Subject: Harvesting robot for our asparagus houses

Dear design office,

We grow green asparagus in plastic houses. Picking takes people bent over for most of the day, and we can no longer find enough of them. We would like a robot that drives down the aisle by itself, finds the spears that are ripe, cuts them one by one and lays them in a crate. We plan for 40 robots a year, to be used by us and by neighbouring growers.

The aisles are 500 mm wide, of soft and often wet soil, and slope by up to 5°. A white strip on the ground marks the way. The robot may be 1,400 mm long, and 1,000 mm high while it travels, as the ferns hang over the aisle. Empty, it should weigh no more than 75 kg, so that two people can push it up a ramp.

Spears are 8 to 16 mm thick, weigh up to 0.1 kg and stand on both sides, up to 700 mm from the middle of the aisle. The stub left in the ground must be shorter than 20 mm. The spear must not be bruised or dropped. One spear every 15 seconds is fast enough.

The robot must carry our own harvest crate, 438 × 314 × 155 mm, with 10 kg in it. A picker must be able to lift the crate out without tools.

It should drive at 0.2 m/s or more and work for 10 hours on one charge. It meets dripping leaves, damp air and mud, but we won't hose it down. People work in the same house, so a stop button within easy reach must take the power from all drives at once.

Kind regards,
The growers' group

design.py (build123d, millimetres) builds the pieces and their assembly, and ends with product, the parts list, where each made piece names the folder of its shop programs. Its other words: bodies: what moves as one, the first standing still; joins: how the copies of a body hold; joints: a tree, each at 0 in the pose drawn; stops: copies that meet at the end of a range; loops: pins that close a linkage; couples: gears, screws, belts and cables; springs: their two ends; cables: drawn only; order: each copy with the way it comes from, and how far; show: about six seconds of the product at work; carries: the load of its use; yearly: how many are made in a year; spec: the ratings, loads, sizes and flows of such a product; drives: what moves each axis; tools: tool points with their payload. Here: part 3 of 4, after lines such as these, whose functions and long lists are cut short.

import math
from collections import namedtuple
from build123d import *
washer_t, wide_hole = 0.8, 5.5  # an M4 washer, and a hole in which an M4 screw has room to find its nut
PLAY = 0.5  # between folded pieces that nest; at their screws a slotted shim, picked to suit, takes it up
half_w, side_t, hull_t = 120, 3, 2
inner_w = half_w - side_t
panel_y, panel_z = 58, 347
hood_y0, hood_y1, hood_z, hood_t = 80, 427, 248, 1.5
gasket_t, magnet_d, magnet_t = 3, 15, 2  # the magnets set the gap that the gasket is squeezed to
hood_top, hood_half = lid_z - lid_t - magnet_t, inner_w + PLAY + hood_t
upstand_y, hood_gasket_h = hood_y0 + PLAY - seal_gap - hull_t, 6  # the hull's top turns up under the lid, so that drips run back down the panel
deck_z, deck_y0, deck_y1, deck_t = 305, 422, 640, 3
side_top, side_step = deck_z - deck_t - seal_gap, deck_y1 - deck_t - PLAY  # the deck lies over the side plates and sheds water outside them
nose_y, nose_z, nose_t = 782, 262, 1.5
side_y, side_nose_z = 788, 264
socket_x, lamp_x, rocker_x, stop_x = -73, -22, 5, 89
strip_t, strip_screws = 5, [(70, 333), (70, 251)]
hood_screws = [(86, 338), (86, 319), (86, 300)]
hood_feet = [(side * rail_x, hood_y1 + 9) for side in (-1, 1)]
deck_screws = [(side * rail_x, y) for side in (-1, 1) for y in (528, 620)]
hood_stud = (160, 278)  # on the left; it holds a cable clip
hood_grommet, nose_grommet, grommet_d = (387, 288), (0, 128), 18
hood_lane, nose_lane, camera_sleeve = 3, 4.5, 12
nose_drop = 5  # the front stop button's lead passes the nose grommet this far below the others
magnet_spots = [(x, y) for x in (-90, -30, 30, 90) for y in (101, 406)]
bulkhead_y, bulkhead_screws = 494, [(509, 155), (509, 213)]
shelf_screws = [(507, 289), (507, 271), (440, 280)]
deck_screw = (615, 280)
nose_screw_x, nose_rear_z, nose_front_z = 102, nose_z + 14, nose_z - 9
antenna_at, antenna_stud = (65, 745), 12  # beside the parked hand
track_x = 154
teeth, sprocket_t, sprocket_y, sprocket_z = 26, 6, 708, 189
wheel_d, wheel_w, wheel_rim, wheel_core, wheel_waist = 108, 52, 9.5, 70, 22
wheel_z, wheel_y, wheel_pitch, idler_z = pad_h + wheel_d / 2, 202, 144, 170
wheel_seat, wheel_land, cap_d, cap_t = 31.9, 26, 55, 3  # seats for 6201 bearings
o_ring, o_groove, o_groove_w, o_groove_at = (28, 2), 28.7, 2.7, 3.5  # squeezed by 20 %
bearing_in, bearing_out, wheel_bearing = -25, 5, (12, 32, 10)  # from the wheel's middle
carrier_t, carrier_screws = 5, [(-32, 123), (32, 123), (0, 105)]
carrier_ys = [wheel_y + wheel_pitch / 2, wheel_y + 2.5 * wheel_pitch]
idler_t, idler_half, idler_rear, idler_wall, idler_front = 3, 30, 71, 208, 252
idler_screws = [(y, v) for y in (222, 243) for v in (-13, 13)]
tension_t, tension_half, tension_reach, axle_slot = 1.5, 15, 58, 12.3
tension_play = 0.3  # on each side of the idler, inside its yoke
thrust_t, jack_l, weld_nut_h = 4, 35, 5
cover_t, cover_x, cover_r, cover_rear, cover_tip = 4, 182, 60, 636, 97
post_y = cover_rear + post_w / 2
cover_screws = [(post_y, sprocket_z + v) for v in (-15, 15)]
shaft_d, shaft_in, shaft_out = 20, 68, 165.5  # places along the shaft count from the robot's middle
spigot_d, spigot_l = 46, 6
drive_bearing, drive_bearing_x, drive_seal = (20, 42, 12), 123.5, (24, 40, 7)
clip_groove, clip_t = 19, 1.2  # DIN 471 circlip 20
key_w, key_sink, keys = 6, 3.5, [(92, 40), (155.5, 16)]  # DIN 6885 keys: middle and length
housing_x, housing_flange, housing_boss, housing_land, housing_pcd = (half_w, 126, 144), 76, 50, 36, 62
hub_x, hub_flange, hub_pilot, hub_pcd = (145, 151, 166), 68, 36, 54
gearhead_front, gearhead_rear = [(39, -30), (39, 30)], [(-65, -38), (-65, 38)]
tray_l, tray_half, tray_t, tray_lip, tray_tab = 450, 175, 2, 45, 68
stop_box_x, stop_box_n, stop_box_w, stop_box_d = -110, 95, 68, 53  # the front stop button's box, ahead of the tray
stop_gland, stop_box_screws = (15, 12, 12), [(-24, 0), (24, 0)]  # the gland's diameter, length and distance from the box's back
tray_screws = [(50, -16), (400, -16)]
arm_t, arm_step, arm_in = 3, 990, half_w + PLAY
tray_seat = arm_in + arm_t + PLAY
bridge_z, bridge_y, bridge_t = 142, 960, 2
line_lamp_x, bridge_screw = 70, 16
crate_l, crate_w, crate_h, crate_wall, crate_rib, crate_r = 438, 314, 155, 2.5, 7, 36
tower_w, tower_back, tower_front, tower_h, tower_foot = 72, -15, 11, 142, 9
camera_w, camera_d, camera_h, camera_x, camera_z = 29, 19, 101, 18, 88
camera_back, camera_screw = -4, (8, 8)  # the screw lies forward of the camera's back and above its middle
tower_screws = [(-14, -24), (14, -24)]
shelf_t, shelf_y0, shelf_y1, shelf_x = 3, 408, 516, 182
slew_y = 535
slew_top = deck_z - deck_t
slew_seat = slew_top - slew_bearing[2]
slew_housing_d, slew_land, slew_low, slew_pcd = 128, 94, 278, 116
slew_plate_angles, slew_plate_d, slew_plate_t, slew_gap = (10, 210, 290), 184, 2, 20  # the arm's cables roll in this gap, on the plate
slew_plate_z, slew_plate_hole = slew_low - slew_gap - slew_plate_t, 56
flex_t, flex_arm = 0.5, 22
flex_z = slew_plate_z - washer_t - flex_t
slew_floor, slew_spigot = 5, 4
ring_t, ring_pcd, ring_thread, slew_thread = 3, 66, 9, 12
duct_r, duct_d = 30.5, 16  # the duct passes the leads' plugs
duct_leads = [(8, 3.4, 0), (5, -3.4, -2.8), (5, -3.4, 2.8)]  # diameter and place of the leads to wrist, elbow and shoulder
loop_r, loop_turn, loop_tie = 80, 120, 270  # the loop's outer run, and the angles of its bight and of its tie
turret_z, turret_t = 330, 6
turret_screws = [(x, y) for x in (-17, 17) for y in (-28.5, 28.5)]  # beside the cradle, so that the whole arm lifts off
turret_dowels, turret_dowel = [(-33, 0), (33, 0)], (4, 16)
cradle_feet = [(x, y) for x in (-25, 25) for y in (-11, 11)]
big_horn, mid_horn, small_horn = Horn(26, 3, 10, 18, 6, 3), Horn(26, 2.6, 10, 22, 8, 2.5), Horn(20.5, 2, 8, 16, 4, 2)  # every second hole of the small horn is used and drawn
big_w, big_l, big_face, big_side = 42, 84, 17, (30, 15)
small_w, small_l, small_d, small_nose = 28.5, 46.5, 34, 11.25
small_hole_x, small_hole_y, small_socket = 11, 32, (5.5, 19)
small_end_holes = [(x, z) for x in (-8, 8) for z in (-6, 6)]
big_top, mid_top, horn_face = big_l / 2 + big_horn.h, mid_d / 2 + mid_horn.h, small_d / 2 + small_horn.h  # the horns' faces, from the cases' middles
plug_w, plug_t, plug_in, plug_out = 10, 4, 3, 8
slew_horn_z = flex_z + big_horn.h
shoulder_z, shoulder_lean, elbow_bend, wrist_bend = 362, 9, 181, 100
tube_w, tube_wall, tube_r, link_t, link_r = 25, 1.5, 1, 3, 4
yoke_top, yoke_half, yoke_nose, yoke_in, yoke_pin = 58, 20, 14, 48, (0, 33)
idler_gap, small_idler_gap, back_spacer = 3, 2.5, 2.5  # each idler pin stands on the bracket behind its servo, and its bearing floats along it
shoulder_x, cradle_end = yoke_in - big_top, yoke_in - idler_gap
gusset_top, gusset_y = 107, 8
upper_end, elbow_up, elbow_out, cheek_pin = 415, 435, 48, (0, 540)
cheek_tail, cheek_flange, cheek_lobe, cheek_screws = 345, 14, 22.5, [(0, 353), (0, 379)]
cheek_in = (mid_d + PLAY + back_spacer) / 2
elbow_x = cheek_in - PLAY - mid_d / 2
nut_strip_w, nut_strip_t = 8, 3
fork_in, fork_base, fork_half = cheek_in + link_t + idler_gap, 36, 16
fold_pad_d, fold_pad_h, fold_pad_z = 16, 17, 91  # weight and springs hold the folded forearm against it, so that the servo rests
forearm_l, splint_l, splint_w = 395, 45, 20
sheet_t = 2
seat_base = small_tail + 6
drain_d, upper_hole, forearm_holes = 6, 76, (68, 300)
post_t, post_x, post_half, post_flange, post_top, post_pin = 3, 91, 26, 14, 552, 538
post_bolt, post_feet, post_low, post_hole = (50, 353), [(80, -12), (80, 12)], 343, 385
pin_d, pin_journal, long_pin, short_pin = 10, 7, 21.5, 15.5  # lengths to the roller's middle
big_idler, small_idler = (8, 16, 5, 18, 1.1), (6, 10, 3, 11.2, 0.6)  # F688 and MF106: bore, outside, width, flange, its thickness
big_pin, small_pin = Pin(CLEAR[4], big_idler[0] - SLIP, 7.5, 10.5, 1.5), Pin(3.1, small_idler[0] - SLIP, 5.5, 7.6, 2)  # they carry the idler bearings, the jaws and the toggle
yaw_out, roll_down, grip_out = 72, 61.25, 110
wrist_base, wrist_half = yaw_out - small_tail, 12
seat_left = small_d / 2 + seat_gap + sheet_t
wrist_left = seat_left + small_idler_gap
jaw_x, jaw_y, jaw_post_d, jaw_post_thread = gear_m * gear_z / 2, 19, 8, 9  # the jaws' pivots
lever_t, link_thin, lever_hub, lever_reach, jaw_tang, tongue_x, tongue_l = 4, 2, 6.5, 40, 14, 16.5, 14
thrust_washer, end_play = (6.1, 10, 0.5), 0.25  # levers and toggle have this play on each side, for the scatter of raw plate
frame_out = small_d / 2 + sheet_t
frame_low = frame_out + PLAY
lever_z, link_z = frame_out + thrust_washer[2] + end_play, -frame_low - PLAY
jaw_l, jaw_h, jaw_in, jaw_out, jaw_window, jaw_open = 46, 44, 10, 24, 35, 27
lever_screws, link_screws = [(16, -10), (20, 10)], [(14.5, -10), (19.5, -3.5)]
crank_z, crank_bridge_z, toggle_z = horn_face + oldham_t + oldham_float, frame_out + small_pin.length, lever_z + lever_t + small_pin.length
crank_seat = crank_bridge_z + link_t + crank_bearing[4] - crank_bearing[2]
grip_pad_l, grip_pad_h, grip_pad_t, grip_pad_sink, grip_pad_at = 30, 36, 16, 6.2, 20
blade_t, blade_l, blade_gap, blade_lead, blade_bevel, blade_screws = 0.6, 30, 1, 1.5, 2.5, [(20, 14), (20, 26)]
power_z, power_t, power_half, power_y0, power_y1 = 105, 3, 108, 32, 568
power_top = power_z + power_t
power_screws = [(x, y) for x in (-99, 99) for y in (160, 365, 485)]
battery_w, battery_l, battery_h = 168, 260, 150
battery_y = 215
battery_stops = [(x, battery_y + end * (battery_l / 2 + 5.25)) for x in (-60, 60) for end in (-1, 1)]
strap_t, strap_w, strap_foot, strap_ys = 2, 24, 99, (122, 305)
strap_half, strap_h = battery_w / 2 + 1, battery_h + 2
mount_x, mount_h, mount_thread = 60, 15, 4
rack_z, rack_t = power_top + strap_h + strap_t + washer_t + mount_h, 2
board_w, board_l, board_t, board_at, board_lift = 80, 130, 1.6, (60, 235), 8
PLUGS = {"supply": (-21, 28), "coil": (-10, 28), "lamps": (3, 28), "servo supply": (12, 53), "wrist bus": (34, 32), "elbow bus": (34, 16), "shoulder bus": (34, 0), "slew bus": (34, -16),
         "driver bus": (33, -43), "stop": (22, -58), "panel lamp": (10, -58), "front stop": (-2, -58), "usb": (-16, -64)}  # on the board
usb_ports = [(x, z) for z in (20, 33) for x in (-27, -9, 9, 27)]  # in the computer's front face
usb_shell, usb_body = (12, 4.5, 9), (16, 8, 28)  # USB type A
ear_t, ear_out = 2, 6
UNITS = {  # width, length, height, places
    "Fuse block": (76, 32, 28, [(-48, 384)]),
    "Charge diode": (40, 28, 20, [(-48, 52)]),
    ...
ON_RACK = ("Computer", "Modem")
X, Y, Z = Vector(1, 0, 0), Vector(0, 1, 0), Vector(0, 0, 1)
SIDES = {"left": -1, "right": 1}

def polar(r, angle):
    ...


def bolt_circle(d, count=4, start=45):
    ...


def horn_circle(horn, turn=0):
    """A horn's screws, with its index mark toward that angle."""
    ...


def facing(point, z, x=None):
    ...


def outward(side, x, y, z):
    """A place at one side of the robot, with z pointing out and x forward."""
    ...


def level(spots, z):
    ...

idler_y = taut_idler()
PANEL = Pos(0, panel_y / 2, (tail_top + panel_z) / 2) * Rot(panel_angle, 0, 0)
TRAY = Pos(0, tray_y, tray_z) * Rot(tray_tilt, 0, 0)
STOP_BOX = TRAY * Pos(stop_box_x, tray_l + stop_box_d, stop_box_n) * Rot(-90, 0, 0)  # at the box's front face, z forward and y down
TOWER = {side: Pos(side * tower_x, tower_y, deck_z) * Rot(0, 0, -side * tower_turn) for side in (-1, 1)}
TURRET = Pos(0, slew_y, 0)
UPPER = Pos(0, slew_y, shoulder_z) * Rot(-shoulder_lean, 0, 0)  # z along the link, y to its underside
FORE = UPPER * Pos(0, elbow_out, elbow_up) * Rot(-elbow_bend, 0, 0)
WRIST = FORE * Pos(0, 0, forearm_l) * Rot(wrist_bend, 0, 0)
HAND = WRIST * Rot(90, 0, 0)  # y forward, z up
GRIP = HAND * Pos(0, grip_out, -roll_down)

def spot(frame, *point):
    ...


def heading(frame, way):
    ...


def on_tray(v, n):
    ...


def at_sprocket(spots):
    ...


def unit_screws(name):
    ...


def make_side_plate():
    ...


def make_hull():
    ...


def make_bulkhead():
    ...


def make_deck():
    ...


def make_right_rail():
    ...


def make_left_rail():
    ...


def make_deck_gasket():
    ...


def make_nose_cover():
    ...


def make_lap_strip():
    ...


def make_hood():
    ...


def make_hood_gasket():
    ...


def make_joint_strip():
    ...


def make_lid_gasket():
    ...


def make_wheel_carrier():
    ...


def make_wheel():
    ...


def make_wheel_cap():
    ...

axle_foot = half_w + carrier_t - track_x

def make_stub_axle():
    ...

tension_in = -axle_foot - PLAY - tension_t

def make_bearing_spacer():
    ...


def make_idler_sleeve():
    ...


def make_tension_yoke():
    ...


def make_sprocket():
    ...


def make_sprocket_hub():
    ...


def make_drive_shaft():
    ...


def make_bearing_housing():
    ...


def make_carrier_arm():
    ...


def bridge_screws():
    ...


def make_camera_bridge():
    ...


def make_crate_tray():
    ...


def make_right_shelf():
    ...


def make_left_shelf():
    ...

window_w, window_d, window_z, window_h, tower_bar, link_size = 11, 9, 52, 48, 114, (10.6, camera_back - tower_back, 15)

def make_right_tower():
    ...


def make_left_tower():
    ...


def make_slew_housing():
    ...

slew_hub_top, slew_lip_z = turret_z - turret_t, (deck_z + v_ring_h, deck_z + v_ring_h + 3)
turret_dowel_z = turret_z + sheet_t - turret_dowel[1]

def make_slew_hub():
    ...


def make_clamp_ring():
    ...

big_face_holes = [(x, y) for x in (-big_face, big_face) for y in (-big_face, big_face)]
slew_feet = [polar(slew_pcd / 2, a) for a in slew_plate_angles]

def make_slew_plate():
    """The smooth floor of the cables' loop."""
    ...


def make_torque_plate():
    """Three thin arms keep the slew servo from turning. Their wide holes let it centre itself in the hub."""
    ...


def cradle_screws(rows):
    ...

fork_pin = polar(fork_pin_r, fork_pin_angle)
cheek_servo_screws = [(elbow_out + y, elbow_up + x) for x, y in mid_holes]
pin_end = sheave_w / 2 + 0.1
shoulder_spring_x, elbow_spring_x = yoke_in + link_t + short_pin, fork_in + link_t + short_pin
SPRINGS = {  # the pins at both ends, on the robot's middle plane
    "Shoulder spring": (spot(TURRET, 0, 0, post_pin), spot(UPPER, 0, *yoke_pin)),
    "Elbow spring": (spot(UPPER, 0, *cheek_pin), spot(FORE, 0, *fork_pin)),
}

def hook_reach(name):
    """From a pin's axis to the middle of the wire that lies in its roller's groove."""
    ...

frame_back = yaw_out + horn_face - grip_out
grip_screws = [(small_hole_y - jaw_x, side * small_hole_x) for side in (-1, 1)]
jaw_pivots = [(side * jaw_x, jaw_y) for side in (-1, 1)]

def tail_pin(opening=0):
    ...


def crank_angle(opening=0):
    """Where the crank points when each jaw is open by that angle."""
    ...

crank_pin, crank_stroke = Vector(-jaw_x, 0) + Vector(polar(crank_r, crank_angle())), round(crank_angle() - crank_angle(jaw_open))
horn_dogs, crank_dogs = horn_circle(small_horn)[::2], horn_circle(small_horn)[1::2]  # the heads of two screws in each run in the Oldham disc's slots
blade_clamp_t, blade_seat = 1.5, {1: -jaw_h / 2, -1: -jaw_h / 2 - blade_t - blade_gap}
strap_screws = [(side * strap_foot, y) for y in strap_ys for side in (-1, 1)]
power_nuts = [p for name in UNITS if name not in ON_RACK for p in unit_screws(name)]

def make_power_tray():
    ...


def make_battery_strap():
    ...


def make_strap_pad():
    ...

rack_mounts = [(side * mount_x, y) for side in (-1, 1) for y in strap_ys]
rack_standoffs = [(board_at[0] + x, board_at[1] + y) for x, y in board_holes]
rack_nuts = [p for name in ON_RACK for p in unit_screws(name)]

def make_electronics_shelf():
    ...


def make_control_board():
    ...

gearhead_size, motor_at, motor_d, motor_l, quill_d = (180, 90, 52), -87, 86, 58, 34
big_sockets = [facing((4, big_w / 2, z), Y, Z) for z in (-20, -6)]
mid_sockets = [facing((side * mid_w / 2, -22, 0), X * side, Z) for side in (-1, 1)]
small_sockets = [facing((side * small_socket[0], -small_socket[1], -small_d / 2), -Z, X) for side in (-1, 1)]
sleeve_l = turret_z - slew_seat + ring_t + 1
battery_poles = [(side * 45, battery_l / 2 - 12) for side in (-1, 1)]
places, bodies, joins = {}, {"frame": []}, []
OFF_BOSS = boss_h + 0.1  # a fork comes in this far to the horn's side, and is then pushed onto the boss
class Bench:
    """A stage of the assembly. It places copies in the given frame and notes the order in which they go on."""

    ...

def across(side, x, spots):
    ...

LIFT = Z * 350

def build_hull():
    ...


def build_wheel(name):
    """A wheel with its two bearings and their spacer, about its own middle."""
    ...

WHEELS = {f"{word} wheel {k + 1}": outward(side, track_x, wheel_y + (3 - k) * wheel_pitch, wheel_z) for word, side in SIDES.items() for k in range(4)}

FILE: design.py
WHEELS |= {f"{word} idler": outward(side, track_x, idler_y, idler_z) for word, side in SIDES.items()}
wheel_copies = {}


def fit_road_wheels(robot, word, side):
    for y, numbers, turn in ((carrier_ys[0], (3, 4), 0), (carrier_ys[1], (1, 2), 180)):
        bench = Bench(f"{word} carrier {numbers[0]}")
        bench.put("Wheel carrier", Pos(side * (half_w + carrier_t / 2), y, 0) * Rot(0, 0, turn))
        for name in (f"{word} wheel {k}" for k in numbers):
            middle, end = WHEELS[name], bearing_out + wheel_bearing[2]
            bench.put("Stub axle", middle)
            back = middle * Pos(0, 0, axle_foot - carrier_t) * Rot(180, 0, 0)
            bench.put("Washer M8", back)
            bench.put("Button screw M8x16", back * Pos(0, 0, 1.6))
            bench.take(build_wheel(name), X * side)
            bench.put("Washer M8", middle * Pos(0, 0, end))
            bench.put("Button screw M8x16", middle * Pos(0, 0, end + 1.6))
            plug = Bench(f"{name} cap", middle * Pos(0, 0, wheel_w / 2 - cap_t), name)
            cap, ring = plug.put("Wheel cap"), plug.lay("O-ring", Pos(0, 0, -o_groove_at), "opened")
            joins.extend([ring, other, "press"] for other in (cap, wheel_copies[name]))
            bench.take(plug, X * side)
        robot.take(bench, X * side)
        robot.fasten("Button screw M6x12", across(side, half_w + carrier_t, [(y + u, z) for u, z in carrier_screws]), X * side)


def fit_idler(robot, word, side):
    middle, foot = WHEELS[f"{word} idler"], outward(side, half_w + carrier_t, 0, idler_z)
    bench = Bench(f"{word} tensioner")
    bench.take(build_wheel(f"{word} idler"), X * side)
    bench.put("Idler shim", middle * Pos(0, 0, tension_play - tension_in), X * -side)
    bench.put("Idler sleeve", middle * Pos(0, 0, bearing_out + wheel_bearing[2]))
    yoke = Bench(f"{word} yoke", middle)
    strip = yoke.put("Tension yoke")
    yoke.put("Thrust plate", Pos(tension_reach, 0, 0), X, join=("weld", strip))
    bench.take(yoke, Y)
    bench.put("Idler axle", middle, travel=120)
    weldment = Bench(f"{word} bracket", foot)
    bracket = weldment.put("Idler bracket")
    weldment.put("Weld nut M6", facing((idler_wall, 0, -axle_foot), X), join=("weld", bracket))
    for way in (-1, 1):
        weldment.put("Idler gusset", Pos(0, way * (idler_half - 2.5 * idler_t), 0), X, join=("weld", bracket))
    bench.take(weldment, X * side)
    bench.put("Washer M6", middle * Pos(0, 0, idler_t - axle_foot))
    bench.put("Button screw M6x16", middle * Pos(0, 0, idler_t - axle_foot + 1.6))
    jack = Bench(f"{word} jack")
    jack.put(f"Cap screw M6x{jack_l}", facing((side * track_x, idler_y + tension_reach + thrust_t + jack_l, idler_z), Y))
    jack.put("Lock nut M6", facing((side * track_x, idler_wall + weld_nut_h, idler_z), Y), -Y)
    bench.take(jack, Y)
    bench.put("Idler plate", outward(side, half_w, 0, idler_z), X * -side)
    robot.take(bench, X * side)
    robot.fasten("Button screw M5x16", across(side, half_w + carrier_t + idler_t, [(y, idler_z + v) for y, v in idler_screws]), X * side)


def fit_drive(robot, word, side):
    axis, body = outward(side, 0, sprocket_y, sprocket_z), f"{word} sprocket"
    robot.unit(["Gearmotor", "Gearmotor output"], axis * Pos(0, 0, inner_w), ["frame", body], X * -side, spigot_l + 1, then=LIFT)
    robot.fasten("Button screw M6x12", across(side, half_w, at_sprocket(gearhead_rear)), X * side)
    bench = Bench(f"{word} cartridge", axis, body)
    housing = bench.put("Bearing housing", body="frame")
    inner, _ = bench.bearing("Drive bearing", Pos(0, 0, drive_bearing_x), body, "frame", -Z, housing)
    shaft = bench.put("Drive shaft", travel=120, join=("press", inner))
    bench.put("Shaft seal", Pos(0, 0, housing_x[2] - drive_seal[2]), body="frame", join=("press", housing))
    bench.lay("Circlip", Pos(0, 0, drive_bearing_x - clip_t), "opened")
    for piece, (middle, _) in zip(("Long key", "Short key"), keys):
        bench.put(piece, facing((shaft_d / 2 - key_sink, 0, middle), X, Z), join=("press", shaft))
    robot.take(bench, X * side)
    robot.fasten("Cap screw M5x16", across(side, housing_x[1], at_sprocket(bolt_circle(housing_pcd))), X * side)


def fit_sprocket(robot, word, side):
    axis, body = outward(side, 0, sprocket_y, sprocket_z), f"{word} sprocket"
    robot.put("Sprocket hub", axis, body=body)
    robot.put("Sprocket", axis * Pos(0, 0, hub_x[1]), body=body)
    robot.fasten("Cap screw M6x12", across(side, hub_x[1] + sprocket_t, at_sprocket(bolt_circle(hub_pcd))), X * side, body=body)
    robot.put("End washer", axis * Pos(0, 0, hub_x[2]), body=body)
    robot.put("Button screw M8x16", axis * Pos(0, 0, hub_x[2] + 2), body=body)


def fit_carrier(robot):
    bench, tabs = Bench("carrier"), [on_tray(*p) for p in tray_screws]
    bridge = bench.put("Camera bridge")
    for side in (-1, 1):
        arm = bench.put("Carrier arm", Pos(side * (arm_in + arm_t / 2) - arm_t / 2, 0, 0), X * side, join=("weld", bridge))
        bench.fasten("Clinch nut M5", across(side, arm_in, tabs), X * -side, 20, into=arm, then=LIFT)
    for piece, x in (("Work lamp", -line_lamp_x), ("Line camera", 0), ("Work lamp", line_lamp_x)):
        bench.put(piece, Pos(x, bridge_y, bridge_z), -Z)
    bench.fasten("Button screw M3x6", level(bridge_screws(), bridge_z + bridge_t), Z, 120)
    bench.put("Crate tray", TRAY)
    for side in (-1, 1):
        bench.shims("Shim", across(side, arm_in + arm_t, tabs), X * side, heading(TRAY, -Z), 120)
        bench.fasten("Button screw M5x8", across(side, tray_seat + tray_t, tabs), X * side)
    bench.unit(["Stop box", "Stop box head"], STOP_BOX, ["frame", "frame"])
    bench.fasten("Button screw M4x8", [spot(STOP_BOX, *p, -stop_box_d - tray_t) for p in stop_box_screws], heading(STOP_BOX, -Z))
    robot.take(bench, Y)
    for side in (-1, 1):
        low, high = across(side, half_w, at_sprocket(gearhead_front))
        robot.shims("Shim", [low], X * side, -Z, 100)
        robot.shims("Shim", [high], X * side, Z, 18, X * side * 100)
        robot.fasten("Button screw M6x16", across(side, arm_in + arm_t, at_sprocket(gearhead_front)), X * side)


def fit_units(bench, names, z):
    for name in names:
        for x, y in UNITS[name][3]:
            bench.put(name, Pos(x, y, z))
    bench.fasten("Cap screw M4x8", level([p for name in names for p in unit_screws(name)], z + ear_t), Z)


def fit_power(robot):
    bench = Bench("power tray")
    tray = bench.put("Power tray")
    bench.fasten("Clinch nut M4", level(power_nuts, power_z), -Z, into=tray)
    bench.fasten("Clinch nut M5", level(strap_screws + battery_stops, power_z), -Z, into=tray)
    fit_units(bench, [name for name in UNITS if name not in ON_RACK], power_top)
    bench.fasten("Cap screw M5x8", level(battery_stops, power_top), Z)
    robot.take(bench, Z, 40, Y * (hood_y0 + 5 - power_y0), LIFT)
    robot.fasten("Cap screw M4x8", level(power_screws, power_top), Z, 300)
    beam = Bench("bulkhead")
    bulkhead = beam.put("Bulkhead")
    for side in (-1, 1):
        beam.fasten("Clinch nut M5", across(side, inner_w - PLAY - hull_t, bulkhead_screws), X * -side, 20, into=bulkhead, then=LIFT)
    robot.take(beam, Z, 250)
    for side in (-1, 1):
        robot.shims("Shim", across(side, inner_w, bulkhead_screws), X * -side, Y, 20, LIFT)
        robot.fasten("Washer M5", across(side, half_w, bulkhead_screws), X * side)
        robot.fasten("Button screw M5x10", across(side, half_w + 1, bulkhead_screws), X * side)


def fit_battery(robot):
    robot.put("Battery", Pos(0, battery_y, power_top), travel=300)
    for y in strap_ys:
        bench = Bench(f"strap at {y}")
        strap = bench.put("Battery strap", Pos(0, y, power_top))
        for side in (-1, 1):
            bench.put("Clinch stud M4x6", Pos(side * mount_x, y, power_top + strap_h), -Z, 170, join=("press", strap))
            bench.put("Washer M4", Pos(side * mount_x, y, rack_z - mount_h - washer_t))
            bench.put("Rubber mount", Pos(side * mount_x, y, rack_z - mount_h))
        bench.put("Strap pad", Pos(0, y, power_top + strap_h - gasket_t), -Z, 170, join=("glue", strap))
        robot.take(bench, Z, 300)
        robot.fasten("Cap screw M5x8", [(side * strap_foot, y, power_top + strap_t) for side in (-1, 1)], Z, 300)
    bench = Bench("electronics")
    shelf = bench.put("Electronics shelf", Pos(0, 0, rack_z))
    bench.fasten("Clinch nut M4", level(rack_nuts, rack_z), -Z, into=shelf)
    for p in level(rack_standoffs, rack_z):
        bench.put("Standoff M3x10", Pos(p), -Z, join=("press", shelf))
    fit_units(bench, ON_RACK, rack_z + rack_t)
    bench.put("Control board", BOARD)
    bench.fasten("Button screw M3x6", level(rack_standoffs, board_z + board_t), Z)
    robot.take(bench, Z)
    robot.fasten("Washer M4", level(rack_mounts, rack_z + rack_t), Z, 120)
    robot.fasten("Button screw M4x6", level(rack_mounts, rack_z + rack_t + washer_t), Z, 120)
    for k in (0, 1, 2, 3, 4, 5, 7):
        robot.put("USB plug", facing(usb_port(k), Y, X), travel=20, join=("press", "Computer-1"), then=LIFT)


board_z = rack_z + rack_t + board_lift
BOARD = Pos(*board_at, board_z) * Rot(0, 0, 180)


def usb_port(k):
    (_, long, _, [(x, y)]), (u, v) = UNITS["Computer"], usb_ports[k]
    return Vector(x + u, y + long / 2, rack_z + rack_t + v)


def build_deck():
    bench = Bench("deck", TURRET)
    housing = bench.put("Slew housing")
    inner, _ = bench.bearing("Slew bearing", Pos(0, 0, slew_seat), "turret", "frame", Z, housing)
    bench.put("Deck", Pos(0, -slew_y, 0))
    bench.fasten("Button screw M4x10", level(bolt_circle(slew_pcd, 6, 0), deck_z), Z)
    rotor = Bench("slew hub", TURRET, "turret")
    hub = rotor.put("Slew hub")
    joins.extend([[hub, inner, "press"], [rotor.lay("V-ring", Pos(0, 0, deck_z), "opened"), hub, "press"]])
    rotor.fasten("Dowel 4x16", level(turret_dowels, turret_dowel_z), Z, into=hub)
    bench.take(rotor, Z)
    bench.put("Clamp ring", Pos(0, 0, slew_seat - ring_t), -Z, body="turret")
    bench.fasten("Button screw M3x8", level(bolt_circle(ring_pcd), slew_seat - ring_t), -Z, body="turret")
    drive = Bench("slew drive", TURRET)
    case = drive.servo("Large", SLEW_SERVO, ["frame", "turret"], turn=90)
    drive.plug_in("Large", SLEW_SERVO, case, "frame", [0])
    drive.put("Torque plate", Pos(0, 0, flex_z))
    drive.fasten("Button screw M3x6", level(big_face_holes, flex_z + flex_t), Z)
    drive.fasten("Washer M4", level(slew_feet, flex_z + flex_t), Z)
    drive.put("Slew plate", Pos(0, 0, slew_plate_z))
    drive.fasten("Round spacer", level(slew_feet, slew_low - slew_gap), Z)
    bench.take(drive, -Z)
    bench.fasten("Cap screw M3x10", level(horn_circle(big_horn), slew_horn_z + slew_floor), Z, body="turret")
    bench.fasten("Washer M4", level(slew_feet, flex_z), -Z, 120)
    bench.fasten("Cap screw M4x35", level(slew_feet, flex_z - washer_t), -Z, 120)
    return bench


SLEW_SERVO = Pos(0, 0, slew_horn_z - big_top) * Rot(0, 0, -90)
SHOULDER_SERVO = facing((shoulder_x, 0, shoulder_z), X, Z)


def fit_deck(robot):
    for word, side, plate in (("Left", -1, "Side plate-1"), ("Right", 1, "Side plate-2")):
        bench = Bench(f"{word.lower()} rail")
        rail = bench.put(f"{word} rail")
        bench.fasten("Clinch nut M4", level([p for p in hood_feet + deck_screws if p[0] * side > 0], slew_top - hull_t), -Z, into=rail)
        bench.fasten("Clinch nut M5", across(side, inner_w - hull_t, shelf_screws + [deck_screw]), X * -side, into=rail)
        robot.take(bench, Z)
        robot.fasten("Button screw M5x8", across(side, half_w, [deck_screw]), X * side)
        bracket = Bench(f"{word.lower()} shelf")
        shelf = bracket.put(f"{word} shelf")
        bracket.fasten("Clinch nut M4", [spot(TOWER[side], *p, -shelf_t) for p in tower_screws], -Z, into=shelf)
        robot.take(bracket, X * side)
        robot.fasten("Cap screw M5x12", across(side, half_w + shelf_t, shelf_screws), X * side)
        robot.put("Deck gasket", Pos(side * (half_w - side_t / 2), 0, side_top), join=("glue", plate))
    bench = Bench("nose")
    cover = bench.put("Nose cover")
    bench.fasten("Clinch nut M4", [(side * nose_screw_x, deck_y1 - deck_t - nose_t, nose_rear_z) for side in (-1, 1)], -Y, into=cover)
    bench.put("Antenna", Pos(*antenna_at, side_nose_z + nose_t))
    bench.put("Antenna nut", facing((*antenna_at, side_nose_z), -Z))
    robot.take(bench, Z)
    robot.take(build_deck(), Z, 200)
    robot.fasten("Button screw M4x8", level(deck_screws, deck_z), Z)
    for y, z in ((deck_y1, nose_rear_z), (nose_y + nose_t, nose_front_z)):
        robot.fasten("Button screw M4x8", [(side * nose_screw_x, y, z) for side in (-1, 1)], Y, 160)


def fit_covers(robot):
    bench = Bench("hood")
    hood = bench.put("Hood")
    for side in (-1, 1):
        strip = robot.copy("Joint strip", Pos(side * (inner_w - strip_t / 2) - strip_t / 2, 0, 0))
        robot.step([strip], X * -side, 3, Y * 20, LIFT)
        robot.fasten("Cap screw M5x8", across(side, half_w, strip_screws), X * side)
        bench.put("Hood grommet", outward(side, hood_half, *hood_grommet), join=("snap", hood))
    bench.put("Clinch stud M4x6", facing((-hood_half, *hood_stud), X), -X, join=("press", hood))
    bench.put("Hood gasket", facing((0, hood_y0 + PLAY, panel_z + PLAY + hood_gasket_h / 2), -Y, X), join=("glue", hood))
    bench.put("Lid gasket", Pos(0, 0, hood_top), join=("glue", hood))
    for p in level(magnet_spots, hood_top):
        bench.put("Magnet", Pos(p), join=("glue", hood))
    robot.take(bench, Z)
    robot.fasten("Button screw M4x10", level(hood_feet, deck_z + hood_t), Z)
    for word, side in (("Left", -1), ("Right", 1)):
        robot.shims("Small shim", across(side, inner_w, hood_screws), X * side, Y, 40, X * -side * 15, LIFT)
        robot.fasten("Button screw M3x6", across(side, hood_half, hood_screws), X * side)
        tower = Bench(f"{word.lower()} tower", TOWER[side])
        holder = tower.put(f"{word} tower")
        for half in (-1, 1):
            tower.put("Depth camera", Pos(half * camera_x, camera_back, camera_z), Y)
            tower.fasten("Button screw M4x10", [(half * tower_w / 2, camera_back + camera_screw[0], camera_z + camera_screw[1])], X * half)
        tower.put("Sync link", Pos(0, tower_back + link_size[1] / 2, window_z), -Y, join=("snap", holder))
        robot.take(tower, Z)
        robot.fasten("Washer M4", [spot(TOWER[side], *p, tower_foot) for p in tower_screws], Z, 160)
        robot.fasten("Button screw M4x16", [spot(TOWER[side], *p, tower_foot + washer_t) for p in tower_screws], Z, 160)


def fit_pivot(bench, size, x, outer, inner, seat):
    """The flanged bearing on the idler side of a fork, whose outside lies at -x."""
    name = "Idler bearing" if size is big_idler else "Wrist bearing"
    return bench.bearing(name, facing((size[2] - size[4] - x, 0, 0), -X), inner, outer, seat=seat)


def close_joint(bench, size, seat, x, screw, horn, parent):
    """Screws a fork to the horn, and pins its bearing to the bracket behind the servo, whose outside lies at -seat."""
    piece, pin, bolt = ("Idler pin", big_pin, "Button screw M4x14") if size is big_idler else ("Wrist pin", small_pin, "Button screw M3x12")
    bench.fasten(screw, [(x, y, z) for y, z in horn_circle(horn, 90)], X)
    bench.put(piece, facing((-seat, 0, 0), -X), body=parent)
    bench.put(bolt, facing((-seat - pin.length - pin.head_h, 0, 0), -X), body=parent)


def fit_spring_pin(bench, piece, place, fastener):
    length = long_pin if piece == "Long spring pin" else short_pin
    for name, z in ((piece, 0), ("Spring roller", length), ("Washer M4", length + pin_end), (fastener, length + pin_end + washer_t)):
        bench.put(name, place * Pos(0, 0, z), travel=40)


def fit_spring_pins(bench, piece, fastener, x, y, z):
    for side in (-1, 1):
        fit_spring_pin(bench, piece, facing((side * x, y, z), X * side), fastener)


def fit_pin(hand, place, screw, body=None):
    hand.put("Wrist pin", place, body=body)
    hand.put(screw, place * Pos(0, 0, small_pin.length + small_pin.head_h), body=body)


def fit_jaw(hand, word, side):
    body, pivot, under = f"{word} jaw", Pos(side * jaw_x, jaw_y, 0), Rot(0, 180, 0)
    hand.put("Jaw post", pivot, Y)
    hand.shims("Small shim", [(side * jaw_x, jaw_y, -small_d / 2)], -Z, X * side)
    hand.put("Thrust washer", pivot * Pos(0, 0, frame_out))
    hand.put("Drive lever" if side > 0 else "Follower lever", pivot * Pos(0, 0, lever_z), body=body)
    hand.put("Thrust washer", pivot * Pos(0, 0, lever_z + lever_t + end_play))
    hand.put("Jaw sleeve", pivot * Pos(0, 0, frame_out))
    hand.put("Jaw link", pivot * (Pos(0, 0, link_z) * under if side < 0 else Pos(0, 0, link_z - link_thin)), -Z, body=body)
    fit_pin(hand, facing((side * jaw_x, jaw_y, -frame_low), -Z), "Button screw M3x16")
    bench, seat = Bench(body, GRIP * Pos(0, lever_reach, 0), body), blade_seat[side]
    jaw = bench.put("Jaw" if side > 0 else "Left jaw")
    bench.put("Grip pad", facing((side * (jaw_in + grip_pad_sink), grip_pad_at, 0), X * -side, Y), join=("glue", jaw))
    for piece, top, t in (("Blade", seat, blade_t), ("Blade clamp", seat - blade_t, blade_clamp_t)):
        bench.put(piece, Pos(0, 0, top - t) if side > 0 else Pos(0, 0, top) * under, -Z)
    bench.fasten("Tapping screw 2.9x9.5", [(side * x, y, seat - blade_t - blade_clamp_t) for x, y in blade_screws], -Z)
    hand.take(bench, Y)
    hand.fasten("Tapping screw 2.9x13", [(side * x, lever_reach + y, lever_z + lever_t) for x, y in lever_screws], Z, body=body)
    hand.fasten("Tapping screw 2.9x9.5", [(side * x, lever_reach + y, link_z - link_thin) for x, y in link_screws], -Z, body=body)


def fit_grip(hand):
    case = hand.servo("Wrist", GRIP_SERVO, ["hand", "crank"], -X, crank_angle() + 90)
    hand.fasten("Sunk screw M2.5x6", level(grip_screws, frame_out), Z)
    hand.shims("Small shim", level(grip_screws, -small_d / 2), -Z, X)
    hand.fasten("Button screw M2.5x8", level(grip_screws, -frame_low), -Z)
    hand.plug_in("Wrist", GRIP_SERVO, case, "hand", [1])
    crank = Pos(-jaw_x, 0, 0) * Rot(0, 0, crank_angle())
    hand.fasten("Cap screw M2x4", [spot(crank, *p, horn_face) for p in horn_dogs], Z, body="crank")
    hand.put("Oldham disc", crank * Pos(0, 0, horn_face), body="crank")
    for word, side in (("right", 1), ("left", -1)):
        fit_jaw(hand, word, side)
    bench = Bench("crank bridge", GRIP, "hand")
    bridge = bench.put("Crank bridge", Pos(0, 0, crank_bridge_z))
    inner, _ = bench.bearing("Crank bearing", Pos(-jaw_x, 0, crank_seat), "crank", "hand", seat=bridge)
    bench.put("Grip crank", crank * Pos(0, 0, crank_z), -Z, body="crank", join=("press", inner))
    bench.fasten("Cap screw M2x4", [spot(crank, *p, crank_z) for p in crank_dogs], -Z, body="crank")
    hand.take(bench, Z, 40, heading(GRIP, Y) * 100)
    hand.fasten("Button screw M3x16", level(jaw_pivots, crank_bridge_z + link_t), Z)
    hand.put("Tail spacer", Pos(tail_pin() + Z * (lever_z + lever_t)), body="right jaw")
    hand.put("Toggle link", facing(crank_pin + Z * (toggle_z + end_play), Z, tail_pin() - crank_pin), body="toggle")
    for at, screw, body in ((crank_pin, "Button screw M3x12", "crank"), (tail_pin(), "Button screw M3x16", "right jaw")):
        fit_pin(hand, Pos(at + Z * toggle_z), screw, body)


YAW_SERVO = facing((0, yaw_out, 0), -Z, -X)
ROLL_SERVO = facing((0, yaw_out, -roll_down), Y, X)
GRIP_SERVO = Pos(-jaw_x, 0, 0) * Rot(0, 0, 90)
PITCH_SERVO = facing((0, 0, forearm_l), X, Y)
ELBOW_SERVO = facing((elbow_x, elbow_out, elbow_up), X, -Z)


def build_wrist():
    base = Bench("wrist fork", WRIST, "wrist")
    fork_copy = base.put("Wrist fork")
    fit_pivot(base, small_idler, wrist_left + sheet_t, "wrist", "forearm", fork_copy)
    bench = Bench("wrist", HAND, "wrist")
    bench.take(base, -Y)
    yaw = bench.servo("Wrist", YAW_SERVO, ["wrist", "wrist yaw"], Y, 180)
    bench.fasten("Button screw M2.5x6", [(x, wrist_base - sheet_t, z) for x, z in small_end_holes], -Y)
    bench.body = "wrist yaw"
    bench.put("Yaw bracket", facing((0, yaw_out, 0), -Z, Y))
    bench.fasten("Cap screw M2x5", [(x, yaw_out + y, -horn_face - sheet_t) for x, y in horn_circle(small_horn)], -Z)
    roll = bench.servo("Wrist", ROLL_SERVO, ["wrist yaw", "hand"], -Z)
    for side in (-1, 1):
        x, z = side * small_hole_x, small_hole_y - roll_down
        bench.fasten("Button screw M2.5x6", [(x, yaw_out + frame_out, z)], Y)
        bench.shims("Small shim", [(x, yaw_out - small_d / 2, z)], -Y, X * side)
        bench.fasten("Button screw M2.5x8", [(x, yaw_out - frame_low, z)], -Y)
    bench.plug_in("Wrist", YAW_SERVO, yaw, "wrist")
    bench.plug_in("Wrist", ROLL_SERVO, roll, "wrist yaw")
    bench.frame, bench.body = GRIP, "hand"
    bench.put("Hand frame", way=Y)
    bench.fasten("Cap screw M2x5", [(x, frame_back + sheet_t, z) for x, z in horn_circle(small_horn)], Y)
    fit_grip(bench)
    return bench


def build_forearm():
    bench = Bench("forearm", FORE, "forearm")
    tube = bench.put("Forearm")
    fork_copy = bench.put("Elbow fork", way=-Z, join=("weld", tube))
    seat = bench.put("Wrist seat", Pos(0, 0, forearm_l), join=("weld", tube))
    for side in (-1, 1):
        for end, z, turn in ((fork_copy, fork_base, 0), (seat, forearm_l - seat_base, 180)):
            bench.put("Forearm strap", Pos(side * (tube_w + sheet_t) / 2, 0, z) * Rot(turn, 0, 0), X * side, join=("weld", tube, end))
    for side in (-1, 1):
        bench.put("Clinch stud M4x30", facing((side * fork_in, *fork_pin), X * side), X * -side, 35, join=("press", fork_copy), then=heading(FORE, Y) * 50)
    bench.fasten("Clinch nut M3", [(sheet_t - seat_left, 0, forearm_l)], X, into=seat)
    for z in forearm_holes:
        bench.put("Grommet", facing((0, -tube_w / 2, z), -Y), join=("snap", tube))
    fit_pivot(bench, big_idler, fork_in + link_t, "forearm", "upper arm", fork_copy)
    fit_spring_pins(bench, "Short spring pin", "Insert nut M4", fork_in + link_t, *fork_pin)
    pitch = bench.servo("Wrist", PITCH_SERVO, ["forearm", "wrist"], Z, wrist_bend + 90)
    for side in (-1, 1):
        y, z = side * small_hole_x, forearm_l - small_hole_y
        bench.fasten("Button screw M2.5x6", [(frame_out, y, z)], X)
        bench.put("Short spacer", facing((-small_d / 2, y, z), -X), Y * side)
        bench.shims("Small shim", [(sheet_t - seat_left, y, z)], X, Y * side)
        bench.fasten("Button screw M2.5x10", [(-seat_left, y, z)], -X)
    bench.frame, bench.body = WRIST, "wrist"
    bench.take(build_wrist(), X, OFF_BOSS, heading(WRIST, Z) * 150)
    close_joint(bench, small_idler, seat_left, horn_face + sheet_t, "Cap screw M2x5", small_horn, "forearm")
    bench.frame = FORE
    bench.plug_in("Wrist", PITCH_SERVO, pitch, "forearm")
    return bench


def build_cheek(piece, side):
    bench = Bench(piece.lower(), UPPER, "upper arm")
    cheek = bench.put(piece)
    bench.fasten("Clinch nut M4", across(side, cheek_in, [cheek_pin] + [(elbow_out, elbow_up)] * (side < 0)), X * -side, into=cheek)
    return bench, cheek


def fit_elbow_servo(arm):
    """The servo comes with the right cheek, and the left one closes over it. Its screws are tightened last, with the springs hooked on."""
    out, turn, tail = cheek_in + link_t, 180 - elbow_bend, tube_w / 2 + link_t
    bench, cheek = build_cheek("Cheek", 1)
    bench.bearing("Horn bearing", facing((cheek_in, elbow_out, elbow_up), X), "forearm", "upper arm", seat=cheek)
    bench.fasten("Washer M2.5", across(1, cheek_in, cheek_servo_screws), -X)
    case = bench.servo("Elbow", ELBOW_SERVO, ["upper arm", "forearm"], -X, turn)
    bench.fasten("Button screw M2.5x8", across(1, out, cheek_servo_screws), X)
    bench.put("Elbow hub", ELBOW_SERVO * Pos(0, 0, mid_top) * Rot(0, 0, turn), body="forearm")
    arm.take(bench, X)
    arm.fasten("Sunk screw M3x8", across(1, tail, cheek_screws), X)
    arm.fasten("Short spacer", across(-1, cheek_in - back_spacer, cheek_servo_screws), -X)
    arm.take(build_cheek("Left cheek", -1)[0], -X)
    arm.fasten("Sunk screw M3x8", across(-1, tail, cheek_screws), -X)
    arm.fasten("Button screw M2.5x10", across(-1, out, cheek_servo_screws), -X)
    arm.plug_in("Elbow", ELBOW_SERVO, case, "upper arm", [0])
    fit_spring_pins(arm, "Long spring pin", "Button screw M4x30", out, *cheek_pin)


def build_arm():
    bench = Bench("arm", UPPER, "upper arm")
    yoke = bench.put("Shoulder yoke")
    tube = bench.put("Upper arm", join=("weld", yoke))
    for side in (-1, 1):
        for y in (-gusset_y, gusset_y):
            bench.put("Gusset", Pos(0, y, 0) * Rot(0, 0, 180 * (side < 0)), X * side, join=("weld", yoke, tube))
        bench.fasten("Clinch nut M4", [(side * yoke_in, *yoke_pin)], X * -side, 15, into=yoke, then=heading(UPPER, Y) * 50)
        bench.put("Nut strip", Pos(side * (tube_w - 2 * tube_wall - nut_strip_t) / 2, 0, 0))
    bench.put("Grommet", facing((0, -tube_w / 2, upper_hole), -Y), join=("snap", tube))
    bench.put("Fold pad", facing((0, tube_w / 2, fold_pad_z), Y), join=("glue", tube))
    fit_pivot(bench, big_idler, yoke_in + link_t, "upper arm", "turret", yoke)
    fit_spring_pins(bench, "Short spring pin", "Button screw M4x25", yoke_in + link_t, *yoke_pin)
    fit_elbow_servo(bench)
    bench.take(build_forearm(), X, OFF_BOSS, heading(UPPER, Y) * 150)
    bench.frame, bench.body = FORE, "forearm"
    close_joint(bench, big_idler, cheek_in + link_t, fork_in + link_t, "Button screw M2.5x12", mid_horn, "upper arm")
    return bench

def fit_arm(robot):
    robot.frame, robot.body = TURRET, "turret"
    robot.put("Turret plate", Pos(0, 0, slew_hub_top))
    robot.fasten("Cap screw M4x16", level(turret_screws, turret_z), Z)
    robot.put("Cable sleeve", Pos(0, -duct_r, turret_z), join=("press", "Slew hub-1"))
    bench = Bench("cradle", TURRET, "turret")
    cradle = bench.put("Servo cradle")
    bench.fasten("Clinch nut M4", [(side * post_bolt[0], -big_w / 2, post_bolt[1]) for side in (-1, 1)], Y, into=cradle)
    bench.fasten("Clinch nut M4", [(sheet_t - cradle_end, 0, shoulder_z)], X, 20, into=cradle, then=LIFT)
    robot.take(bench, Z)
    robot.fasten("Washer M4", level(cradle_feet, turret_z + sheet_t), Z)
    robot.fasten("Cap screw M4x8", level(cradle_feet, turret_z + sheet_t + washer_t), Z)
    case = robot.servo("Large", SHOULDER_SERVO, ["turret", "upper arm"], Z, -shoulder_lean)
    robot.fasten("Button screw M3x6", [(x, -big_w / 2 - sheet_t, z) for x, z in cradle_screws((-1,))], -Y)
    front = [(x, big_w / 2, z) for x, z in cradle_screws((-1, 1))]
    for side, spots in ((-1, front[:2]), (1, front[2:])):
        robot.shims("Small shim", spots, Y, X * side, 30, LIFT)
    robot.fasten("Button screw M3x8", [(x, y + PLAY + sheet_t, z) for x, y, z in front], Y)
    robot.plug_in("Large", SHOULDER_SERVO, case, "turret")
    robot.take(build_arm(), X, OFF_BOSS, Z * 150)
    robot.frame, robot.body = UPPER, "upper arm"
    close_joint(robot, big_idler, cradle_end, yoke_in + link_t, "Button screw M3x8", big_horn, "turret")
    robot.frame, robot.body = TURRET, "turret"
    for word, side in (("Left", -1), ("Right", 1)):
        bench, pin = Bench(f"{word.lower()} post", TURRET, "turret"), facing((side * (post_x - post_t), 0, post_pin), X * -side)
        post = bench.put(f"{word} post")
        bench.put("Clinch stud M4x35", pin * Pos(0, 0, -post_t), X * side, join=("press", post))
        fit_spring_pin(bench, "Long spring pin", pin, "Insert nut M4")
        robot.take(bench, X * side, 40, LIFT)
        robot.fasten("Cap screw M4x8", [(side * x, y, turret_z + post_t) for x, y in post_feet], Z, 250)
        robot.fasten("Button screw M4x8", [(side * post_bolt[0], -post_half, post_bolt[1])], -Y)
    robot.frame, robot.body = Location(), "frame"
    for name, x, body in (("Shoulder spring", shoulder_spring_x, "turret"), ("Elbow spring", elbow_spring_x, "upper arm")):
        top, foot = SPRINGS[name]
        way = (foot - top).normalized()
        for side in (-1, 1):
            ends = [top + X * side * x - way * hook_reach(name), foot + X * side * x + way * hook_reach(name)]
            copy = robot.put(name, facing(ends[0], way, way.cross(X)), Y, body=body)
            springs.append({"copy": copy, "from": [body, list(ends[0])], "to": ["upper arm" if body == "turret" else "forearm", list(ends[1])]})


def build_lid():
    bench = Bench("lid")
    lid = bench.put("Lid", join=("magnet", *[f"Magnet-{k + 1}" for k in range(len(magnet_spots))]))
    bench.put("Lid stop", way=-Z, join=("weld", lid))
    return bench


springs = []
robot = Bench("robot")
robot.steps = build_hull().steps
fit_power(robot)
for word, side in SIDES.items():
    fit_drive(robot, word, side)
fit_battery(robot)
fit_deck(robot)
fit_arm(robot)
fit_covers(robot)
fit_carrier(robot)
for word, side in SIDES.items():
    fit_sprocket(robot, word, side)
    fit_road_wheels(robot, word, side)
    fit_idler(robot, word, side)
    robot.lay("Track", facing((side * track_x, 0, 0), X, Y), "wound")
    robot.fasten("Hex spacer", across(side, half_w, cover_screws), X * side)
    robot.put("Cover post", outward(side, half_w, post_y, sprocket_z))
    robot.put(f"{word.title()} cover", Pos(side * cover_x, 0, 0), X * side)
    robot.fasten("Cover screw", across(side, cover_x + cover_t, cover_screws), X * side, 120)
robot.take(build_lid(), Z, 60)
robot.put("Crate", TRAY * Pos(0, tray_t + crate_l / 2, tray_t), travel=60, join=("rests", "Crate tray-1"))


def lead(body, d, *corners, frame=Location()):
    """A stretch of cable that is tied to one body, round those corners."""
    line, points = [spot(frame, *c) for c in corners], []
    ways = [(b - a).normalized() for a, b in zip(line, line[1:])]
    for p, a, b in zip(line, ways[:1] + ways, ways + ways[-1:]):
        back = 0 if a == b else max(3.5 * d * math.tan(math.radians(a.get_angle(b)) / 2), 1.5)
        for q, way in ((p - a * back, a), (p + b * back, b)):
            if not points or (q - points[-1][0]).length > 2:
                points.append((q, way))
    return [[body, [round(v, 2) for v in p], [round(v, 3) for v in way]] for p, way in points]


def tie(body, frame, point, way):
    """A single place where a cable is held; it hangs free on both sides."""
    return [[body, [round(v, 2) for v in spot(frame, *point)], [round(v, 3) for v in heading(frame, Vector(way).normalized())]]]


def cable(d, through, finish="black rubber"):
    return {"d": d, "finish": finish, "through": through}


def wire(d, *corners, finish="black rubber"):
    return cable(d, lead("frame", d, *corners), finish)


def terminal(name, x=0, copy=0):
    _, long, high, where = UNITS[name]
    return Vector(where[copy][0] + x, where[copy][1] + long / 2 - 9, high + (rack_z + rack_t if name in ON_RACK else power_top))


def plug(name):
    return spot(BOARD, *PLUGS[name], board_t)


def over(point, z):
    return Vector(point.X, point.Y, z)


def arch(d, a, b, z, *between, finish="black rubber"):
    """Up from one terminal to the height z, across, and down to the other."""
    return wire(d, a, over(a, z), *[(*p, z) for p in between], over(b, z), b, finish=finish)


def riser(d, a, b, z):
    """From a terminal under the deck, back to the hood and up to the electronics shelf."""
    return wire(d, a, over(a, 200), (a.X, riser_y, 200), (a.X, riser_y, z), over(b, z), b)


def panel_lead(d, x, depth, lane, end):
    """From a part of the panel, under the electronics shelf and down to a terminal."""
    z, mouth = rack_z - mount_h / 2, spot(PANEL, x, 0, -depth)
    knee = spot(PANEL, x, 0, -depth - (mouth.Z - z) / heading(PANEL, Z).Z)
    return wire(d, mouth, knee, (x, 140, z), (lane, 200, z), (lane, 352, z), over(end, z), end)


def usb_end(k):
    return usb_port(k) + Y * usb_body[2]


def camera_run(side, rise=0):
    """From under a tower round the shelf's corner to the hood's grommet."""
    (y, z), world = hood_grommet, Location()
    return (tie("frame", TOWER[side], (side * 32, 6, 15 + rise), (side * 3, 0, -1)) + tie("frame", world, (side * 198, y + 20, z + 14 + rise), (-side, -6, -3))
            + tie("frame", world, (side * 162, y, z + rise), X * -side) + tie("frame", world, (side * (hood_half + 3), y, z + rise), X * -side))


def camera_lead(side, k):
    x, low, (y, z) = side * camera_x * (1 - 2 * k), camera_z - camera_h / 2, hood_grommet
    end, rise = usb_end(2 + k if side > 0 else 1 - k), hood_lane * (1 - 2 * k)
    start = lead("frame", 5, (x, 6, low), (x, 6, 16), (0, 6, 16), frame=TOWER[side]) if k else tie("frame", TOWER[side], (x, 6, low), -Z)
    return cable(5, start + camera_run(side, rise) + lead("frame", 5, (side * 100, y, z + rise), (end.X, y, end.Z), end))


def nose_lead(d, x, lane, *corners):
    y, z = bridge_y - (10 if x else 13), bridge_z - 6
    return wire(d, (x, y, z), (x, y - 30, z), (lane, nose_y + 40, nose_grommet[1]), (lane, 362, nose_grommet[1]), (lane, 362, corners[0].Z), *corners)


def plugged(body, frame, socket, way, leaves=False):
    """The end of a lead at a servo's plug, from which it runs off that way: straight out, or from the plug's side."""
    way, normal = Vector(way), heading(socket, Z)
    at = socket.position + (normal * plug_out if way.dot(normal) > 0.5 else normal * plug_out / 2 + way * (plug_w / 2 if abs(way.dot(heading(socket, X))) > 0.5 else plug_t / 2))
    return tie(body, frame, at, way if leaves else -way)


def slew_loop(d, x, y, z):
    """From the tie on the slew plate round its left side, back along the hub's stem, and up the duct."""
    bight = Vector(polar((loop_r + duct_r) / 2, loop_turn)) + Vector(polar((loop_r - duct_r) / 2, loop_turn - 90))
    run = [("frame", polar(loop_r, a), a - 90) for a in range(loop_tie, loop_turn - 1, -30)] + [("frame", tuple(bight)[:2], loop_turn + 180), ("frame", polar(duct_r, loop_turn), loop_turn + 90), ("turret", polar(duct_r, 220), 320)]
    return [p for body, at, way in run for p in tie(body, TURRET, (*at, z), polar(1, way))] + lead("turret", d, (x, y - duct_r, turret_z - sleeve_l), (x, y - duct_r, turret_z + 3), frame=TURRET)


def bus_lead(k, name, x, top):
    """One of the duct's leads: from the control board forward and down to the slew plate, where they lie one on another, and up to the turret."""
    d = duct_leads[k][0]
    z = slew_low - slew_gap + sum(size for size, *_ in duct_leads[:k]) + d / 2
    return lead("frame", d, plug(name), over(plug(name), top), (x, 398, top), (x, 398, z), (x - 25, slew_y - loop_r, z), (12, slew_y - loop_r, z)) + slew_loop(*duct_leads[k], z)


def shoulder_loop(k, aside=0):
    """From the seal that grips it on the turret, back over the deck and round toward the upper arm's port."""
    _, x, y = duct_leads[k]
    at, angle, points = Vector(y - duct_r, turret_z + 3), 90, []
    turns = [(30, 45)] * 2 + [(34, -42)] * 4
    for n, (r, turn) in enumerate(turns, 1):
        at += Vector(polar(2 * r * math.sin(math.radians(abs(turn) / 2)), angle + turn / 2))
        angle += turn
        out, slope = polar(aside / 2, 360 * n / (len(turns) + 1))
        points += tie("turret", TURRET, (x + aside / 2 - out, at.X, at.Y), (slope, *polar(r, angle)))
    return points


RED, fuses = "red rubber", [terminal("Fuse block", x) for x in range(-31, 33, 7)]
poles = [Vector(x, battery_y + y, power_top + battery_h + 8) for x, y in battery_poles]
usb = plug("usb") + Z * 8
riser_y, slew_socket_z = deck_y0 - 17, (SLEW_SERVO * big_sockets[0]).position.Z
motor_gland = Vector(0, sprocket_y + motor_at, sprocket_z) + Vector(0, *polar(motor_d / 2, 200))
antenna_foot = Vector(*antenna_at, side_nose_z + nose_t - 10)

# Battery, 25.6 V, 31 A at peak: 6 mm2 to the fuse block's 40 A main fuse and return bus. Its three branches:
# - Drives, 27 A at peak, 30 A fuse, 4 mm2: through the 40 A contactor to both track drivers (7.5 A each) and the servo stabiliser (12 A).
# - Control, 3.6 A, 5 A fuse, 2 x 0.75 mm2: through the rocker switch to the computer's converter and the control board's JST VH plug.
# - Charging, 10 A fuse, 2 x 1 mm2: from the charging socket through the charge diode, so that the socket is dead without a charger.
# Track motors: 3 x 1 mm2 for the phases, with brake and Hall encoder in the same cable. Their drivers are commanded on a second RS-485 port, whose lead also carries their enable.
# Servos, 24 V, 11.2 A at peak, 2 x 1.5 mm2: stabiliser to the board's relay, and on with RS-485 through four ports, each with a 3 A fuse and 4 x 0.34 mm2 for the servos' 3 A plugs:
# - slew, 3 A at peak; shoulder, 3 A; elbow, 2.4 A; the four small servos, 2.8 A. The encoders are in the servos.
# The board feeds the lamps and the coils of contactor and relay. It joins the two stop buttons in series, and either cuts all drives at once: one contact takes the drivers' enable, the other breaks both coils' current.
# The track brakes then close, the dropped relay shorts the servos' supply, and the arm sinks on its motors' drag. The rocker stops the robot in two stages:
# - at once the drivers lose their enable, the track brakes close, and the arm halts under power;
# - the board shuts the jaws, folds the arm slowly on to its pad and lets the hand down on the nose cover; 12 s on, a timer drops contactor and relay whatever the program does.
# The board parks the arm likewise at 23 V, well before the battery's protection cuts off. Should that trip on a fault, the arm sinks as after the stop button.
# 12 V, 5 A: converter to the computer. 5 V, 0.5 A a port: its USB to four depth cameras, line camera, modem and control board. Coax: modem to antenna.
# A red wire is a single plus core with a black return beside it; every other cable holds all its cores. The plugs on the board and the cable ties are left out
# The servo leads end in Micro-Fit plugs of 7 x 11 at the board; both ends pass the duct and the tubes' holes, and the split grommets go in after them
# Between the turret's seal and the upper arm's grommet both leads have 195 or more, and need 166 at full lean. Each tower's two leads share a sleeve
# The leads across wrist pitch and wrist yaw are 125 long. Each is an open U, the first on the left and the second on the right, and is plugged in untwisted with the wrist straight
# The lead across the hand's roll is 150 long, an open U on the left, clear of the deck's edge under the parked hand
cables = [
    arch(6, poles[0], fuses[0], poles[0].Z + 23, finish=RED),
    arch(6, poles[1], fuses[6], poles[1].Z + 23),
    panel_lead(6, rocker_x, 24, -8, fuses[2]),
    wire(6, spot(PANEL, socket_x, 0, -24), spot(PANEL, socket_x, 0, -60), over(terminal("Charge diode", -12), 200), terminal("Charge diode", -12)),
    arch(6, terminal("Charge diode", 12), fuses[1], rack_z - mount_h / 2, (-24, 200), (-24, 352)),
    arch(5, fuses[5], terminal("Contactor", -15), 180, finish=RED),
    arch(4, fuses[3], terminal("Computer converter", -20), 170),
    arch(4, fuses[4], plug("supply"), 322),
    arch(5, terminal("Contactor", -5), terminal("Track driver", -15, 0), 188, finish=RED),
    arch(5, fuses[7], terminal("Track driver", -25, 0), 172),
    arch(5, terminal("Contactor", 12), terminal("Track driver", 22, 1), 188, finish=RED),
    arch(5, fuses[8], terminal("Track driver", 12, 1), 172),
    arch(5, terminal("Contactor", 4), terminal("Servo converter", -20), 175, finish=RED),
    arch(5, fuses[9], terminal("Servo converter", -30), 163),
    arch(3, terminal("Contactor", 18), plug("coil"), 316),
    riser(7, terminal("Servo converter", 25), plug("servo supply"), 324),
    riser(4, terminal("Computer converter", 0), terminal("Computer", -18), 345),
    wire(3, terminal("Track driver", 32, 1), over(terminal("Track driver", 32, 1), 195), (87, 420, 195), (87, 380, 312), over(plug("driver bus"), 312), plug("driver bus")),
    arch(3, terminal("Track driver", -28, 1), terminal("Track driver", 28, 0), 152),
    *[wire(9, terminal("Track driver", -10 * side, k), over(terminal("Track driver", -10 * side, k), 166), motor_gland + X * side * 45) for k, side in enumerate((-1, 1))],
    wire(4, spot(PANEL, stop_x, 0, -42), spot(PANEL, stop_x, 0, -60), (95, 85, 279), (98, 120, 310), over(plug("stop"), 310), plug("stop")),
    wire(3, spot(PANEL, lamp_x, 0, -20), spot(PANEL, lamp_x, 0, -45), (20, 90, 312), (24, 140, 318), over(plug("panel lamp"), 318), plug("panel lamp")),
    wire(4, spot(STOP_BOX, 0, stop_box_w / 2 + stop_gland[1], stop_gland[2] - stop_box_d), spot(STOP_BOX, 0, stop_box_n + 12, stop_gland[2] - stop_box_d), (stop_box_x, 1020, 180), (stop_box_x, 1002, bridge_z - 8),
         (stop_box_x, 905, bridge_z - 8), (0, nose_y + 40, nose_grommet[1] - nose_drop), (0, 355, nose_grommet[1] - nose_drop), (0, 355, 308), (plug("front stop").X, 355, 308), over(plug("front stop"), 308), plug("front stop")),
    wire(3, usb_end(7), usb_end(7) + Y * 14, usb + Y * 40, usb),
    wire(4, usb_end(5), usb_end(5) + Y * 16, over(usb_end(5) + Y * 16, 342), over(usb_port(5), 342), over(terminal("Modem", -18), 342), terminal("Modem", -18)),
    wire(3, antenna_foot, over(antenna_foot, 242), (100, 660, 242), (100, 405, 242), (106, 370, 304), (106, 200, 314), over(terminal("Modem", 18), 314), terminal("Modem", 18)),
    *[camera_lead(side, k) for side in (-1, 1) for k in (0, 1)],
    *[cable(camera_sleeve, camera_run(side)) for side in (-1, 1)],
    nose_lead(4, 0, 0, usb_end(4) + Y * 40, usb_end(4)),
    *[nose_lead(3, side * line_lamp_x, side * nose_lane, over(plug("lamps") + X * side * 2, 330), plug("lamps") + X * side * 2) for side in (-1, 1)],
    cable(5, lead("frame", 5, plug("slew bus"), over(plug("slew bus"), 318), (92, riser_y, 318), (92, riser_y, 236), (60, slew_y - 4, 236), (60, slew_y - 4, slew_socket_z), (36, slew_y - 4, slew_socket_z))
          + plugged("frame", TURRET, SLEW_SERVO * big_sockets[0], X)),
    cable(5, bus_lead(2, "shoulder bus", 52, 331) + tie("turret", TURRET, (-10, -27, shoulder_z - 15), (-3, 0, 4)) + plugged("turret", TURRET, SHOULDER_SERVO * big_sockets[0], -Z), "blue rubber"),
    cable(5, bus_lead(1, "elbow bus", 62, 337) + shoulder_loop(1, -16)
          + lead("upper arm", 5, (-4.2, -28, upper_hole - 6), (-4.2, -2, upper_hole + 5), (-4.2, -4, 484), (elbow_x, elbow_out - 22, 484), (elbow_x, elbow_out - 22, 464), frame=UPPER)
          + plugged("upper arm", UPPER, ELBOW_SERVO * mid_sockets[0], Z)),
    cable(8, bus_lead(0, "wrist bus", 72, 345) + shoulder_loop(0)
          + lead("upper arm", 8, (2.6, -28, upper_hole - 8), (2.6, 3, upper_hole + 7), (2.6, 0, 300), (2.6, -4, 400), (2.6, -4, 470), frame=UPPER) + tie("upper arm", UPPER, (2, elbow_out - 10, elbow_up + 72), Y)
          + lead("forearm", 8, (0, -28, forearm_holes[0] - 8), (0, 3, forearm_holes[0] + 7), (0, 3, forearm_holes[1] - 7), (0, -28, forearm_holes[1] + 8), frame=FORE)
          + tie("forearm", FORE, (-23, -44, forearm_l - 61), (-4, 2, 3)) + tie("forearm", FORE, (-51, -16, forearm_l - 35), (0, 3, 2)) + plugged("forearm", FORE, PITCH_SERVO * small_sockets[1], -X)),
    cable(4, plugged("forearm", FORE, PITCH_SERVO * small_sockets[0], -X, True) + tie("forearm", FORE, (-50, -8, forearm_l - 20), (-3, -1, 0))
          + tie("wrist", HAND, (-68, 33, 18), Y) + tie("wrist", HAND, (-46, 55, 19), X) + plugged("wrist", HAND, YAW_SERVO * small_sockets[1], -X)),
    cable(4, plugged("wrist", HAND, YAW_SERVO * small_sockets[0], X, True) + tie("wrist", HAND, (57, 52, -11), -Z) + plugged("wrist yaw", HAND, ROLL_SERVO * small_sockets[1], X)),
    cable(4, plugged("wrist yaw", HAND, ROLL_SERVO * small_sockets[0], -X, True) + tie("wrist yaw", HAND, (-25, 52, -43), (-6, 1, -1))
          + tie("hand", GRIP, (-25, 4, -23), (6, 1, 0)) + plugged("hand", GRIP, GRIP_SERVO * small_sockets[1], -X)),
]

if __name__ == "__main__":

    def copies(piece, shape):
        return [place * shape for place in places[piece]]

    assembly = Compound(children=[
        *copies("Hull", make_hull()),  # Hull
        *copies("Side plate", make_side_plate()),  # Side plate
        *copies("Lap strip", make_lap_strip()),  # Lap strip
        *copies("Power tray", make_power_tray()),  # Power tray
        *copies("Bulkhead", make_bulkhead()),  # Bulkhead
        *copies("Bearing housing", make_bearing_housing()),  # Bearing housing
        *copies("Drive shaft", make_drive_shaft()),  # Drive shaft
        *copies("Battery strap", make_battery_strap()),  # Battery strap
        *copies("Strap pad", make_strap_pad()),  # Strap pad
        *copies("Electronics shelf", make_electronics_shelf()),  # Electronics shelf
        *copies("Control board", make_control_board()),  # Control board
        *copies("Slew housing", make_slew_housing()),  # Slew housing
        *copies("Deck", make_deck()),  # Deck
        *copies("Left rail", make_left_rail()),  # Left rail
        *copies("Right rail", make_right_rail()),  # Right rail
        *copies("Deck gasket", make_deck_gasket()),  # Deck gasket
        *copies("Slew hub", make_slew_hub()),  # Slew hub
        *copies("Clamp ring", make_clamp_ring()),  # Clamp ring
        *copies("Slew plate", make_slew_plate()),  # Slew plate
        *copies("Torque plate", make_torque_plate()),  # Torque plate
        *copies("Nose cover", make_nose_cover()),  # Nose cover
        *copies("Hood", make_hood()),  # Hood
        *copies("Hood gasket", make_hood_gasket()),  # Hood gasket
        *copies("Joint strip", make_joint_strip()),  # Joint strip
        *copies("Lid gasket", make_lid_gasket()),  # Lid gasket
        *copies("Left shelf", make_left_shelf()),  # Left shelf
        *copies("Left tower", make_left_tower()),  # Left tower
        *copies("Right shelf", make_right_shelf()),  # Right shelf
        *copies("Right tower", make_right_tower()),  # Right tower
        *copies("Camera bridge", make_camera_bridge()),  # Camera bridge
        *copies("Carrier arm", make_carrier_arm()),  # Carrier arm
        *copies("Crate tray", make_crate_tray()),  # Crate tray
        *copies("Sprocket hub", make_sprocket_hub()),  # Sprocket hub
        *copies("Sprocket", make_sprocket()),  # Sprocket
        *copies("Wheel carrier", make_wheel_carrier()),  # Wheel carrier
        *copies("Stub axle", make_stub_axle()),  # Stub axle
        *copies("Wheel", make_wheel()),  # Wheel
        *copies("Bearing spacer", make_bearing_spacer()),  # Bearing spacer
        *copies("Wheel cap", make_wheel_cap()),  # Wheel cap
        *copies("Idler sleeve", make_idler_sleeve()),  # Idler sleeve
        *copies("Tension yoke", make_tension_yoke()),  # Tension yoke
